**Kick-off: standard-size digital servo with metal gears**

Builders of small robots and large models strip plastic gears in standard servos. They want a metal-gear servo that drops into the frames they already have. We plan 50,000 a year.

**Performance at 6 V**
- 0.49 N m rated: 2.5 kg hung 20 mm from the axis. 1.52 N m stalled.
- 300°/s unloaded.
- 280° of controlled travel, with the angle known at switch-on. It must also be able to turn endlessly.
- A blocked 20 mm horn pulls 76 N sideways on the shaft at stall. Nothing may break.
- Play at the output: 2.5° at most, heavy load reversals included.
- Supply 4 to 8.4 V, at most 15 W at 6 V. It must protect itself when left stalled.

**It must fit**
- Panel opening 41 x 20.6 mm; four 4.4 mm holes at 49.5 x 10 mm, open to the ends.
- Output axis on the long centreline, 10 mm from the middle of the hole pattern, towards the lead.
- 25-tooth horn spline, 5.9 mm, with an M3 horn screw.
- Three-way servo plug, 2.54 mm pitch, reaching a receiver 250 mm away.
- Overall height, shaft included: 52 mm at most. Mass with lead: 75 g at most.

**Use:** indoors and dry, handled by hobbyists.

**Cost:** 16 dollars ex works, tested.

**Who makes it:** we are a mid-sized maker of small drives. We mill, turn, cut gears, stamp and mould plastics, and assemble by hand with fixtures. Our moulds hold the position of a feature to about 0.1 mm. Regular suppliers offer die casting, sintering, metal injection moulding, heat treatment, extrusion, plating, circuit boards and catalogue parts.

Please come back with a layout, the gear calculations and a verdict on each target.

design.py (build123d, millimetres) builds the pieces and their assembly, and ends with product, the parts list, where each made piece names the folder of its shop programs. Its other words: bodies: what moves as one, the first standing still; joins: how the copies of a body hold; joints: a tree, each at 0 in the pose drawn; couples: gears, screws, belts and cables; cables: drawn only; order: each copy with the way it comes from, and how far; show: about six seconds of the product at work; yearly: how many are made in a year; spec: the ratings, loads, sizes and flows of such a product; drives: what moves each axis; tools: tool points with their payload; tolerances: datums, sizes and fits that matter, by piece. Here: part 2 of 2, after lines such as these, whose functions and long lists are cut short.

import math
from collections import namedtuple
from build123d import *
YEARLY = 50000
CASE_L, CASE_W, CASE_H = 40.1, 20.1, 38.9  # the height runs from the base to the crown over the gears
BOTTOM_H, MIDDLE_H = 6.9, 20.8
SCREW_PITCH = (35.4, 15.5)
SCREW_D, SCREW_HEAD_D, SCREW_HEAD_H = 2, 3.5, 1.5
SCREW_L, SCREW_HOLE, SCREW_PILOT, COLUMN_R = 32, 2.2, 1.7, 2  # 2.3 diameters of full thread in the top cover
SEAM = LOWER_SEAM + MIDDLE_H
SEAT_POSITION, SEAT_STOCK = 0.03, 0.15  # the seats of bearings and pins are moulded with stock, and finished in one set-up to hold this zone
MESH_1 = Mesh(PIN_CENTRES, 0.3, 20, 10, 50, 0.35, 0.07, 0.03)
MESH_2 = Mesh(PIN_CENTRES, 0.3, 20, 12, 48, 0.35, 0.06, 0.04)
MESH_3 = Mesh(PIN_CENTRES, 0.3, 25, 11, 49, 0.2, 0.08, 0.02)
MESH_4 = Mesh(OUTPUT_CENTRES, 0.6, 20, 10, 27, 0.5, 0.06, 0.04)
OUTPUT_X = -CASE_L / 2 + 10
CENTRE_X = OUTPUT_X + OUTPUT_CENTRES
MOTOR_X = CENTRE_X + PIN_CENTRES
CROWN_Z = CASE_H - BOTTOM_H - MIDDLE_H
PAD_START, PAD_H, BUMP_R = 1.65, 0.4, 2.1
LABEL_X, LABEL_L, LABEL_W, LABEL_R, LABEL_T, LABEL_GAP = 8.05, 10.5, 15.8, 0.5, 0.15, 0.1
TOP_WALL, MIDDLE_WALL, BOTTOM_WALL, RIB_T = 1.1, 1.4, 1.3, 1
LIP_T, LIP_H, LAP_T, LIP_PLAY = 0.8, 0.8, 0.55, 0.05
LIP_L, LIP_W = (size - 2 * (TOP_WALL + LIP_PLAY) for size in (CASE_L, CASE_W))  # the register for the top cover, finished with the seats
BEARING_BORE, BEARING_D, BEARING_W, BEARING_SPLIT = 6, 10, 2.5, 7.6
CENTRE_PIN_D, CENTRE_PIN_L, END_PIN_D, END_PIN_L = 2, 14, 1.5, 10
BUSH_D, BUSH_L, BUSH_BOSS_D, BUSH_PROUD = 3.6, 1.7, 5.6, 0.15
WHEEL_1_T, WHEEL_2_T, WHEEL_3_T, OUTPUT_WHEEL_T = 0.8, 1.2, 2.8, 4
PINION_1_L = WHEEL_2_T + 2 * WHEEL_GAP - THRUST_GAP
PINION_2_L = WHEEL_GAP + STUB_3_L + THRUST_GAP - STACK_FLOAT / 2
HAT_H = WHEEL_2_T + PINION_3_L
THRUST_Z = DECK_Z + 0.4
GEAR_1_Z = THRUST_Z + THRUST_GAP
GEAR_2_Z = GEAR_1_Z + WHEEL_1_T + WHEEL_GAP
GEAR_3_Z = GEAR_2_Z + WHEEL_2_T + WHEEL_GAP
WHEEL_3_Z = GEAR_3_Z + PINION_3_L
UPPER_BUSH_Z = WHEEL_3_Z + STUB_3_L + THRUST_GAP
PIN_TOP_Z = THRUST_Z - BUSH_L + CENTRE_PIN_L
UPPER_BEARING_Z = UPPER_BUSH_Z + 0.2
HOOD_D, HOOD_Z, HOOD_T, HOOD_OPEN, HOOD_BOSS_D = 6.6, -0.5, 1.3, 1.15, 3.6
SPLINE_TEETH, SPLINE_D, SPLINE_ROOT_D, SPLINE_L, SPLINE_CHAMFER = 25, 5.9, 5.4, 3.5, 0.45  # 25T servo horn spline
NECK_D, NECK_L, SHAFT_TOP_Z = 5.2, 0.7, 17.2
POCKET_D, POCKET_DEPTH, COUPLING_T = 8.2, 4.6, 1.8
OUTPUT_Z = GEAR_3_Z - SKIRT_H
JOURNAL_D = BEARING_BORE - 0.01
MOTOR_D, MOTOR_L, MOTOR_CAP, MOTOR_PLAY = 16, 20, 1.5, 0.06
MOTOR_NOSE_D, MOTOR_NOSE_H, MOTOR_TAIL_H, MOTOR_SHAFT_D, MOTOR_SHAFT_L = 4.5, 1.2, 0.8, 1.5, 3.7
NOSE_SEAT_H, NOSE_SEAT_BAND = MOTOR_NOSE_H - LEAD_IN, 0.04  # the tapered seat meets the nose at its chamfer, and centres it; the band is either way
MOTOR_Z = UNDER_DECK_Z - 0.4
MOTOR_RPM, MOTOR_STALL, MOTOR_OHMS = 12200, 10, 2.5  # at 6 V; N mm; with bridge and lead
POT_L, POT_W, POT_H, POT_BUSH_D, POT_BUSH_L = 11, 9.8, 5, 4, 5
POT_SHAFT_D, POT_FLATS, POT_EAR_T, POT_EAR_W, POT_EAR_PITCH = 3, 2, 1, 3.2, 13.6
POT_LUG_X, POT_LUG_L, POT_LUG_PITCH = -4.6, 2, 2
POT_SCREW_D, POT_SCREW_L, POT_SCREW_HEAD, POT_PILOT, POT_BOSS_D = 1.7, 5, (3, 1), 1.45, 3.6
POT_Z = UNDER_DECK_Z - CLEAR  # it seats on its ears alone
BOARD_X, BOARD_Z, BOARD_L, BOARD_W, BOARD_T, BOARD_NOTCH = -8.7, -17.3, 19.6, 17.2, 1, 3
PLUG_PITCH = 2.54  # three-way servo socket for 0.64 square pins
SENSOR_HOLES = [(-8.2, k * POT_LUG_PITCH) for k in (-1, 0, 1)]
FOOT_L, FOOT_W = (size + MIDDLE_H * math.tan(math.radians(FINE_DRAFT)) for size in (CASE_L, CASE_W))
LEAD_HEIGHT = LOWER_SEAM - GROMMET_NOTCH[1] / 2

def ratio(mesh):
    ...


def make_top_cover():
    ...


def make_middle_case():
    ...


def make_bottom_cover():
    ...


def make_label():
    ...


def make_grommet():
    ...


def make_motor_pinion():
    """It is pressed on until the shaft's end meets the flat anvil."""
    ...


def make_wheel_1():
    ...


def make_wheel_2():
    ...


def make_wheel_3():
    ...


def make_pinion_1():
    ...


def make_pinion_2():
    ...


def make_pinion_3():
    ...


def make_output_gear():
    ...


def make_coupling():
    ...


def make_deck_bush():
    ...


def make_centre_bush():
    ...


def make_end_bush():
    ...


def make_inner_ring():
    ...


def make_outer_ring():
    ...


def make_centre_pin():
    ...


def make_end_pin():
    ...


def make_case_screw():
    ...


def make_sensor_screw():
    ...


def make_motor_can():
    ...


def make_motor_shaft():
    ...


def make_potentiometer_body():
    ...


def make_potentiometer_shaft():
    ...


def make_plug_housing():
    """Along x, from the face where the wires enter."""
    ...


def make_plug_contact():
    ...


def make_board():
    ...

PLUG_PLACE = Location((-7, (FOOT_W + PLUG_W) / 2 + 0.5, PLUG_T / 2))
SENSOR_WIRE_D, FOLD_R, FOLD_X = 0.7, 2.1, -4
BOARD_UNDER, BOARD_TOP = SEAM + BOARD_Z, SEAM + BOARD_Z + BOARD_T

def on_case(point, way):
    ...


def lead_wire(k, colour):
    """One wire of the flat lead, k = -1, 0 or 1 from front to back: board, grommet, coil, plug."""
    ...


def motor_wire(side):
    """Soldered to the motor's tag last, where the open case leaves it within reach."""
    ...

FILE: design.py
def sensor_wire(k, colour):
    """Folded once over the board, and long enough for the board to come out of the case."""
    x, y = SENSOR_HOLES[k]
    lane, low, lug_z = 0.8 * y - 1, BOARD_TOP + FOLD_R + 0.1, SEAM + POT_Z - POT_H - POT_LUG_L / 2
    return {"d": SENSOR_WIRE_D, "finish": f"{colour} plastic", "through": [
        on_case((BOARD_X + x, y, BOARD_TOP), (0, 0, 1)),
        on_case((BOARD_X + x + FOLD_R, y, low), (1, 0, 0)),
        on_case((FOLD_X - 4, lane, low), (1, 0, 0)),
        on_case((FOLD_X, lane, low), (1, 0, 0)),
        on_case((FOLD_X + FOLD_R, lane, low + FOLD_R), (0, 0, 1)),
        on_case((FOLD_X, lane, low + 2 * FOLD_R), (-1, 0, 0)),
        on_case((OUTPUT_X + POT_LUG_X, y, lug_z), (-1, 0, 0))]}


def at(x, z, turn=0, flipped=False):
    """A place on the centre line, z above the seam."""
    return Location((x, 0, SEAM + z), (0, 0, turn)) * Rotation(180 * flipped, 0, 0)


if __name__ == "__main__":
    inner_ring, outer_ring = make_inner_ring(), make_outer_ring()
    case_screw, sensor_screw, plug_contact = make_case_screw(), make_sensor_screw(), make_plug_contact()
    assembly = Compound(children=[
        at(0, 0) * make_middle_case(),  # Middle case-1
        at(0, 0) * make_top_cover(),  # Top cover-1
        at(0, -MIDDLE_H, flipped=True) * make_bottom_cover(),  # Bottom cover-1
        *[corner * Location((0, 0, SCREW_HEAD_H), (180, 0, 0)) * case_screw for corner in GridLocations(*SCREW_PITCH, 2, 2)],  # Case screw
        at(LABEL_X, CROWN_Z + PAD_H - LABEL_T) * make_label(),  # Label-1
        Location((-FOOT_L / 2, 0, LEAD_HEIGHT)) * make_grommet(),  # Grommet-1
        at(OUTPUT_X, OUTPUT_Z) * make_output_gear(),  # Output gear-1
        at(OUTPUT_X, OUTPUT_Z + POCKET_DEPTH - COUPLING_T) * make_coupling(),  # Coupling-1
        *[at(OUTPUT_X, z) * inner_ring for z in (OUTPUT_Z, UPPER_BEARING_Z)],  # Bearing inner ring
        *[at(OUTPUT_X, z) * outer_ring for z in (OUTPUT_Z, UPPER_BEARING_Z)],  # Bearing outer ring
        at(CENTRE_X, GEAR_3_Z, 180 / MESH_4.pinion) * make_pinion_3(),  # Third pinion-1
        at(CENTRE_X, WHEEL_3_Z + WHEEL_3_T, flipped=True) * make_wheel_3(),  # Third wheel-1
        at(MOTOR_X, GEAR_2_Z + HAT_H + PINION_2_L, flipped=True) * make_pinion_2(),  # Second pinion-1
        at(MOTOR_X, GEAR_2_Z) * make_wheel_2(),  # Second wheel-1
        at(CENTRE_X, GEAR_1_Z + WHEEL_1_T + PINION_1_L, 180 / MESH_2.pinion, flipped=True) * make_pinion_1(),  # First pinion-1
        at(CENTRE_X, GEAR_1_Z) * make_wheel_1(),  # First wheel-1
        at(MOTOR_X, MOTOR_Z + MOTOR_SHAFT_L, 180 / MESH_1.pinion, flipped=True) * make_motor_pinion(),  # Motor pinion-1
        at(CENTRE_X, PIN_TOP_Z) * make_centre_pin(),  # Centre pin-1
        at(MOTOR_X, PIN_TOP_Z) * make_end_pin(),  # End pin-1
        at(CENTRE_X, THRUST_Z - BUSH_L) * make_deck_bush(),  # Deck bush-1
        at(CENTRE_X, UPPER_BUSH_Z + BUSH_L, flipped=True) * make_centre_bush(),  # Centre bush-1
        at(MOTOR_X, UPPER_BUSH_Z + BUSH_L, flipped=True) * make_end_bush(),  # End bush-1
        at(MOTOR_X, MOTOR_Z) * make_motor_can(),  # Motor can-1
        at(MOTOR_X, MOTOR_Z) * make_motor_shaft(),  # Motor shaft-1
        at(OUTPUT_X, POT_Z) * make_potentiometer_body(),  # Potentiometer body-1
        at(OUTPUT_X, POT_Z) * make_potentiometer_shaft(),  # Potentiometer shaft-1
        *[Pos(0, side * POT_EAR_PITCH / 2) * at(OUTPUT_X, POT_Z - POT_H, flipped=True) * sensor_screw for side in (-1, 1)],  # Potentiometer screw
        at(BOARD_X, BOARD_Z) * make_board(),  # Control board-1
        PLUG_PLACE * make_plug_housing(),  # Plug housing-1
        *[PLUG_PLACE * Pos(0, k * PLUG_PITCH) * plug_contact for k in (-1, 0, 1)],  # Plug contact
    ])

RATIO = ratio(MESH_1) * ratio(MESH_2) * ratio(MESH_3) * ratio(MESH_4)  # 241 to 1
# Greased teeth and pins pass 69% (80% at best), so the stalled motor gives 1.66 N m at 6 V and 2.4 A.
# U1 limits the current pulse by pulse whatever the supply; the final test trims that limit until the output stalls at STALL.
TRAVEL, RATED, STALL = 280, 0.49, 1.52  # degrees; N m at 6 V
MOTOR = f"brushed iron-core DC motor {MOTOR_D} x {MOTOR_L}, 6 V, {MOTOR_RPM} rpm, stall {MOTOR_STALL} mN m at {6 / MOTOR_OHMS:.1f} A"
POTENTIOMETER = "servo potentiometer 5k linear, endless, 300 degree track"
BEARING = "open ball bearing MR106, 6 x 10 x 2.5"
PLUG = "three-way servo plug, 2.54 pitch, 3 A"
FROM_ABOVE, FROM_BELOW = [0, 0, 1], [0, 0, -1]
NYLON = {"material": "PA6-GF30", "finish": "#26282c plastic"}
BRASS = {"material": "brass C360", "finish": "brass"}
BRONZE = {"material": "phosphor bronze", "finish": "bronze"}
# The third mesh is of steel, and runs in the gearbox's grease
TOUGH_STEEL = {"material": "alloy steel 42CrMo4", "finish": "steel"}  # bar sold hardened and tempered to 30 HRC
HARD_STEEL = {"material": "case-hardening steel 16MnCr5", "finish": "steel"}  # teeth and bore case-hardened to 58 HRC
NOSE_SEAT, POST_SEAT = [MOTOR_X, MOTOR_NOSE_D / 2, MOTOR_Z + NOSE_SEAT_H], [OUTPUT_X, JOURNAL_D / 2, OUTPUT_Z + BEARING_W / 2]
LIP_FACES = [[x * LIP_L / 2, y * LIP_W / 2, LIP_H / 3] for x, y in ((0, 1), (0, -1), (1, 0), (-1, 0))]
MOUTH_FACES = [[0, CASE_W / 2 - TOP_WALL, LIP_H / 3], [TOP_WALL - CASE_L / 2, 0, LIP_H / 3]]


def hinge(name, x, z, **more):
    return {"name": name, "type": "hinge", "on": "case", "moves": name, "at": [x, 0, SEAM + z], "axis": [0, 0, 1], **more}


def gear_seats(datums, seats, *more):
    """The seats of a case part that set the gears' centres, measured from its seam and two more datums."""
    seam = [0, (CASE_W - TOP_WALL) / 2, 0]
    return {"datums": [seam, *datums], "features": [{"at": point, "position": SEAT_POSITION} for point in seats] + list(more)}


def forming_thread(d, pitch, length):
    return [{"male": True, "d": d, "pitch": -pitch, "from": [0, 0, 0], "to": [0, 0, -length]}]


product = {
    "name": "Standard digital servo with metal gears",
    "yearly": YEARLY,
    "pieces": {
        "Top cover": {"folder": "top_cover", **NYLON},
        "Middle case": {"folder": "middle_case", **NYLON},
        "Bottom cover": {"folder": "bottom_cover", **NYLON},
        "Label": {"folder": "label", "material": "PET", "finish": "#1c1d1f plastic"},
        "Grommet": {"folder": "grommet", "material": "TPE", "finish": "black rubber"},
        "Output gear": {"folder": "output_gear", **BRASS},
        "Coupling": {"folder": "coupling", "material": "acetal (POM)", "finish": "#e8dfb8 plastic"},
        "Third pinion": {"folder": "third_pinion", **BRONZE},
        "Third wheel": {"folder": "third_wheel", **TOUGH_STEEL},
        "Second pinion": {"folder": "second_pinion", **HARD_STEEL},
        "Second wheel": {"folder": "second_wheel", **BRASS},
        "First pinion": {"folder": "first_pinion", **BRONZE},
        "First wheel": {"folder": "first_wheel", **BRASS},
        "Motor pinion": {"folder": "motor_pinion", **BRASS},
        "Deck bush": {"folder": "deck_bush", **BRASS},
        "Centre bush": {"folder": "centre_bush", **BRASS},
        "End bush": {"folder": "end_bush", **BRASS},
        "Control board": {"folder": "control_board", "material": "FR4", "finish": "green plastic"},
        "Case screw": {"bought": f"thread-forming pan head screw {SCREW_D} x {SCREW_L}", "material": "steel", "finish": "blackened steel",
                       "grams": 0.8, "threads": forming_thread(SCREW_D, 0.63, SCREW_L)},
        "Potentiometer screw": {"bought": f"thread-forming pan head screw {POT_SCREW_D} x {POT_SCREW_L}", "material": "steel", "finish": "zinc steel",
                                "grams": 0.12, "threads": forming_thread(POT_SCREW_D, 0.5, POT_SCREW_L)},
        "Bearing inner ring": {"bought": BEARING, "material": "bearing steel 100Cr6", "finish": "steel", "grams": 0.22},
        "Bearing outer ring": {"bought": BEARING, "material": "bearing steel 100Cr6", "finish": "steel", "grams": 0.38},
        "Centre pin": {"bought": f"hardened dowel pin {CENTRE_PIN_D} m6 x {CENTRE_PIN_L}, steel, ISO 8734", "material": "hardened steel", "finish": "steel", "grams": 0.34},
        "End pin": {"bought": f"hardened dowel pin {END_PIN_D} m6 x {END_PIN_L}, steel, ISO 8734", "material": "hardened steel", "finish": "steel", "grams": 0.14},
        "Motor can": {"bought": MOTOR, "material": "steel", "finish": "zinc steel", "grams": 18.5},
        "Motor shaft": {"bought": MOTOR, "material": "steel", "finish": "steel", "grams": 0.35},
        "Potentiometer body": {"bought": POTENTIOMETER, "material": "PBT-GF30", "finish": "black plastic", "grams": 1.3},
        "Potentiometer shaft": {"bought": POTENTIOMETER, "material": "brass", "finish": "brass", "grams": 0.6},
        "Plug housing": {"bought": PLUG, "material": "PA6", "finish": "black plastic", "grams": 0.2},
        "Plug contact": {"bought": PLUG, "material": "brass", "finish": "gold", "grams": 0.08},
    },
    "bodies": {
        "case": ["Middle case-1"],
        "output": ["Output gear-1", "Coupling-1", "Bearing outer ring-1", "Bearing inner ring-2", "Potentiometer shaft-1"],
        "third gear": ["Third pinion-1", "Third wheel-1"],
        "second gear": ["Second pinion-1", "Second wheel-1"],
        "first gear": ["First pinion-1", "First wheel-1"],
        "rotor": ["Motor shaft-1", "Motor pinion-1"],
    },
    "joins": [
        ["Motor pinion-1", "Motor shaft-1", "press"],
        ["First pinion-1", "First wheel-1", "press"],
        ["Second pinion-1", "Second wheel-1", "press"],
        ["Third pinion-1", "Third wheel-1", "press"],
        ["Coupling-1", "Output gear-1", "press"],
        ["Bearing outer ring-1", "Output gear-1", "press"],
        ["Bearing outer ring-2", "Top cover-1", "press"],
        ["Deck bush-1", "Middle case-1", "press"],
        ["Centre pin-1", "Deck bush-1", "press"],
        ["End pin-1", "Middle case-1", "press"],
        ["Centre bush-1", "Top cover-1", "press"],
        ["End bush-1", "Top cover-1", "press"],
        ["Motor can-1", "Middle case-1", "glue"],
        ["Label-1", "Top cover-1", "glue"],
    ],
    "joints": [
        hinge("output", OUTPUT_X, UPPER_BEARING_Z, range=[-TRAVEL / 2, TRAVEL / 2]),  # there is no stop, and in motor mode it turns endlessly
        hinge("third gear", CENTRE_X, WHEEL_3_Z),
        hinge("second gear", MOTOR_X, GEAR_2_Z + HAT_H),
        hinge("first gear", CENTRE_X, GEAR_1_Z + WHEEL_1_T),
        hinge("rotor", MOTOR_X, MOTOR_Z),
    ],
    "couples": [
        {"follows": "third gear", "drive": "output", "ratio": -ratio(MESH_4), "between": ["Third pinion-1", "Output gear-1"]},
        {"follows": "second gear", "drive": "third gear", "ratio": -ratio(MESH_3), "between": ["Second pinion-1", "Third wheel-1"]},
        {"follows": "first gear", "drive": "second gear", "ratio": -ratio(MESH_2), "between": ["First pinion-1", "Second wheel-1"]},
        {"follows": "rotor", "drive": "first gear", "ratio": -ratio(MESH_1), "between": ["Motor pinion-1", "First wheel-1"]},
    ],
    "drives": [{"joint": "output", "by": ["Motor can-1", "Motor shaft-1"], "rated": RATED, "peak": STALL, "speed": round(6 * MOTOR_RPM / RATIO), "brake": False}],
    "tools": [{"on": "Output gear-1", "at": [OUTPUT_X, 0, SEAM + SHAFT_TOP_Z], "payload_kg": 2.5}],  # it hangs on the user's horn, 20 from the axis
    # Rail VIN: 4 to 8.4 V from the plug by the red and brown wires (22 AWG), 2.4 A at most; feeds the bridge; D1 clamps its surges.
    # Rail 3V3: regulator U2 on the board, 4 mA; feeds controller U1, potentiometer and thermistor.
    # Motor: bridge Q1 to Q4 (5 A; it brakes on both low sides, and Q5 and Q6 interlock each leg), by two red wires from J2.
    # Motor current: shunt R5, to U1's comparator and converter; U1 cuts the torque back after 8 s above 80% of stall.
    # Potentiometer: U1's converter, by three wires from RV1. Thermistor: on the board's tongue, 1 from the can, to U1's converter; off above 80 C.
    # Command: U1's timer input, by the orange wire. There is no holding brake and no stop button: the bridge turns off when the pulses end.
    # U1's program is loaded at the test pad, and a dab of silicone joins thermistor and can; neither is part of this design
    "cables": [
        lead_wire(-1, "#f59a1e"), lead_wire(0, "#e8281e"), lead_wire(1, "#4a2418"),
        motor_wire(-1), motor_wire(1),
        sensor_wire(0, "red"), sensor_wire(1, "white"), sensor_wire(2, "black"),
    ],
    # The case lies mouth up for potentiometer and motor, and stands upright for the gears. With its top cover on it is turned
    # into a nest, mouth up again, for the rest: each piece then stays where it is laid.
    # The grommet is threaded on and the wires are soldered before the board goes in; the gears are greased before the cover
    "order": [
        {"put": ["Middle case-1"]},
        {"put": ["Deck bush-1"], "from": FROM_ABOVE, "travel": 10},
        {"put": ["Potentiometer body-1", "Potentiometer shaft-1"], "from": FROM_BELOW, "travel": 30},
        {"put": ["Potentiometer screw-1", "Potentiometer screw-2"], "from": FROM_BELOW, "travel": 22},
        {"group": "motor", "steps": [{"put": ["Motor can-1", "Motor shaft-1"]}, {"put": ["Motor pinion-1"], "from": FROM_ABOVE, "travel": 5}]},
        {"put": ["@motor"], "from": FROM_BELOW, "travel": 25},
        {"group": "gear 1", "steps": [{"put": ["First wheel-1"]}, {"put": ["First pinion-1"], "from": FROM_ABOVE, "travel": 5}]},
        {"put": ["@gear 1"], "path": [[-0.6, 0, 0], [0, 0, 10]]},
        {"put": ["Centre pin-1", "End pin-1"], "from": FROM_ABOVE, "travel": 16},
        {"group": "gear 2", "steps": [{"put": ["Second wheel-1"]}, {"put": ["Second pinion-1"], "from": FROM_ABOVE, "travel": 5}]},
        {"put": ["@gear 2"], "from": FROM_ABOVE, "travel": 14},
        {"group": "output gear", "steps": [
            {"put": ["Output gear-1"]},
            {"put": ["Coupling-1"], "from": FROM_BELOW, "travel": 8},
            {"put": ["Bearing outer ring-1", "Bearing inner ring-1"], "from": FROM_BELOW, "travel": 6}]},
        {"put": ["@output gear"], "from": FROM_ABOVE, "travel": 14},
        {"group": "gear 3", "steps": [{"put": ["Third wheel-1"]}, {"put": ["Third pinion-1"], "from": FROM_BELOW, "travel": 5}]},
        {"put": ["@gear 3"], "from": FROM_ABOVE, "travel": 18},
        {"group": "cover", "steps": [
            {"put": ["Top cover-1"]},
            {"put": ["Centre bush-1", "End bush-1"], "from": FROM_BELOW, "travel": 14},
            {"put": ["Bearing outer ring-2", "Bearing inner ring-2"], "from": FROM_BELOW, "travel": 14}]},
        {"put": ["@cover"], "from": FROM_ABOVE, "travel": 22},
        {"put": ["Control board-1"], "from": FROM_BELOW, "travel": 10},
        {"group": "plug", "steps": [{"put": ["Plug housing-1", "Plug contact-1", "Plug contact-2", "Plug contact-3"]}]},
        {"put": ["@plug"], "from": FROM_ABOVE, "travel": 10},
        {"group": "base", "steps": [{"put": ["Bottom cover-1"]}, {"put": ["Grommet-1"], "from": FROM_ABOVE, "travel": 8}]},
        {"put": ["@base"], "from": FROM_BELOW, "travel": 12},
        {"put": [f"Case screw-{k}" for k in (1, 2, 3, 4)], "from": FROM_BELOW, "travel": 36},
        {"put": ["Label-1"], "from": FROM_ABOVE, "travel": 8},
    ],
    "show": [
        {"move": {"output": TRAVEL / 2}, "seconds": 1.2},
        {"move": {"output": -TRAVEL / 2}, "seconds": 2},
        {"move": {"output": 60}, "seconds": 1.4},
        {"move": {"output": -60}, "seconds": 0.8},
        {"move": {"output": 0}, "seconds": 0.6},
    ],
    "tolerances": {
        "Middle case": gear_seats([NOSE_SEAT, POST_SEAT], [POST_SEAT, [CENTRE_X, 0, THRUST_Z - BUSH_L / 2], [MOTOR_X, 0, HOOD_Z + HOOD_T]],
                                  {"at": NOSE_SEAT, "size": [-NOSE_SEAT_BAND, NOSE_SEAT_BAND]}, *({"at": face, "place": SEAT_POSITION / 2} for face in LIP_FACES)),
        "Top cover": gear_seats(MOUTH_FACES, [[x, 0, PIN_TOP_Z] for x in (OUTPUT_X, CENTRE_X, MOTOR_X)]),  # from the middle of its mouth
    },
    "spec": {
        "grams": 65, "volts": 6, "watts": 15,
        "mates": [["Output gear-1", "M3"]],
        "loads": [{"joint": "output", "newton_metres": STALL},
                  {"on": "Output gear-1", "newtons": 76, "way": [0, 1, 0], "at": [OUTPUT_X, 0, SEAM + SHAFT_TOP_Z - SPLINE_L / 2]}],
    },
}
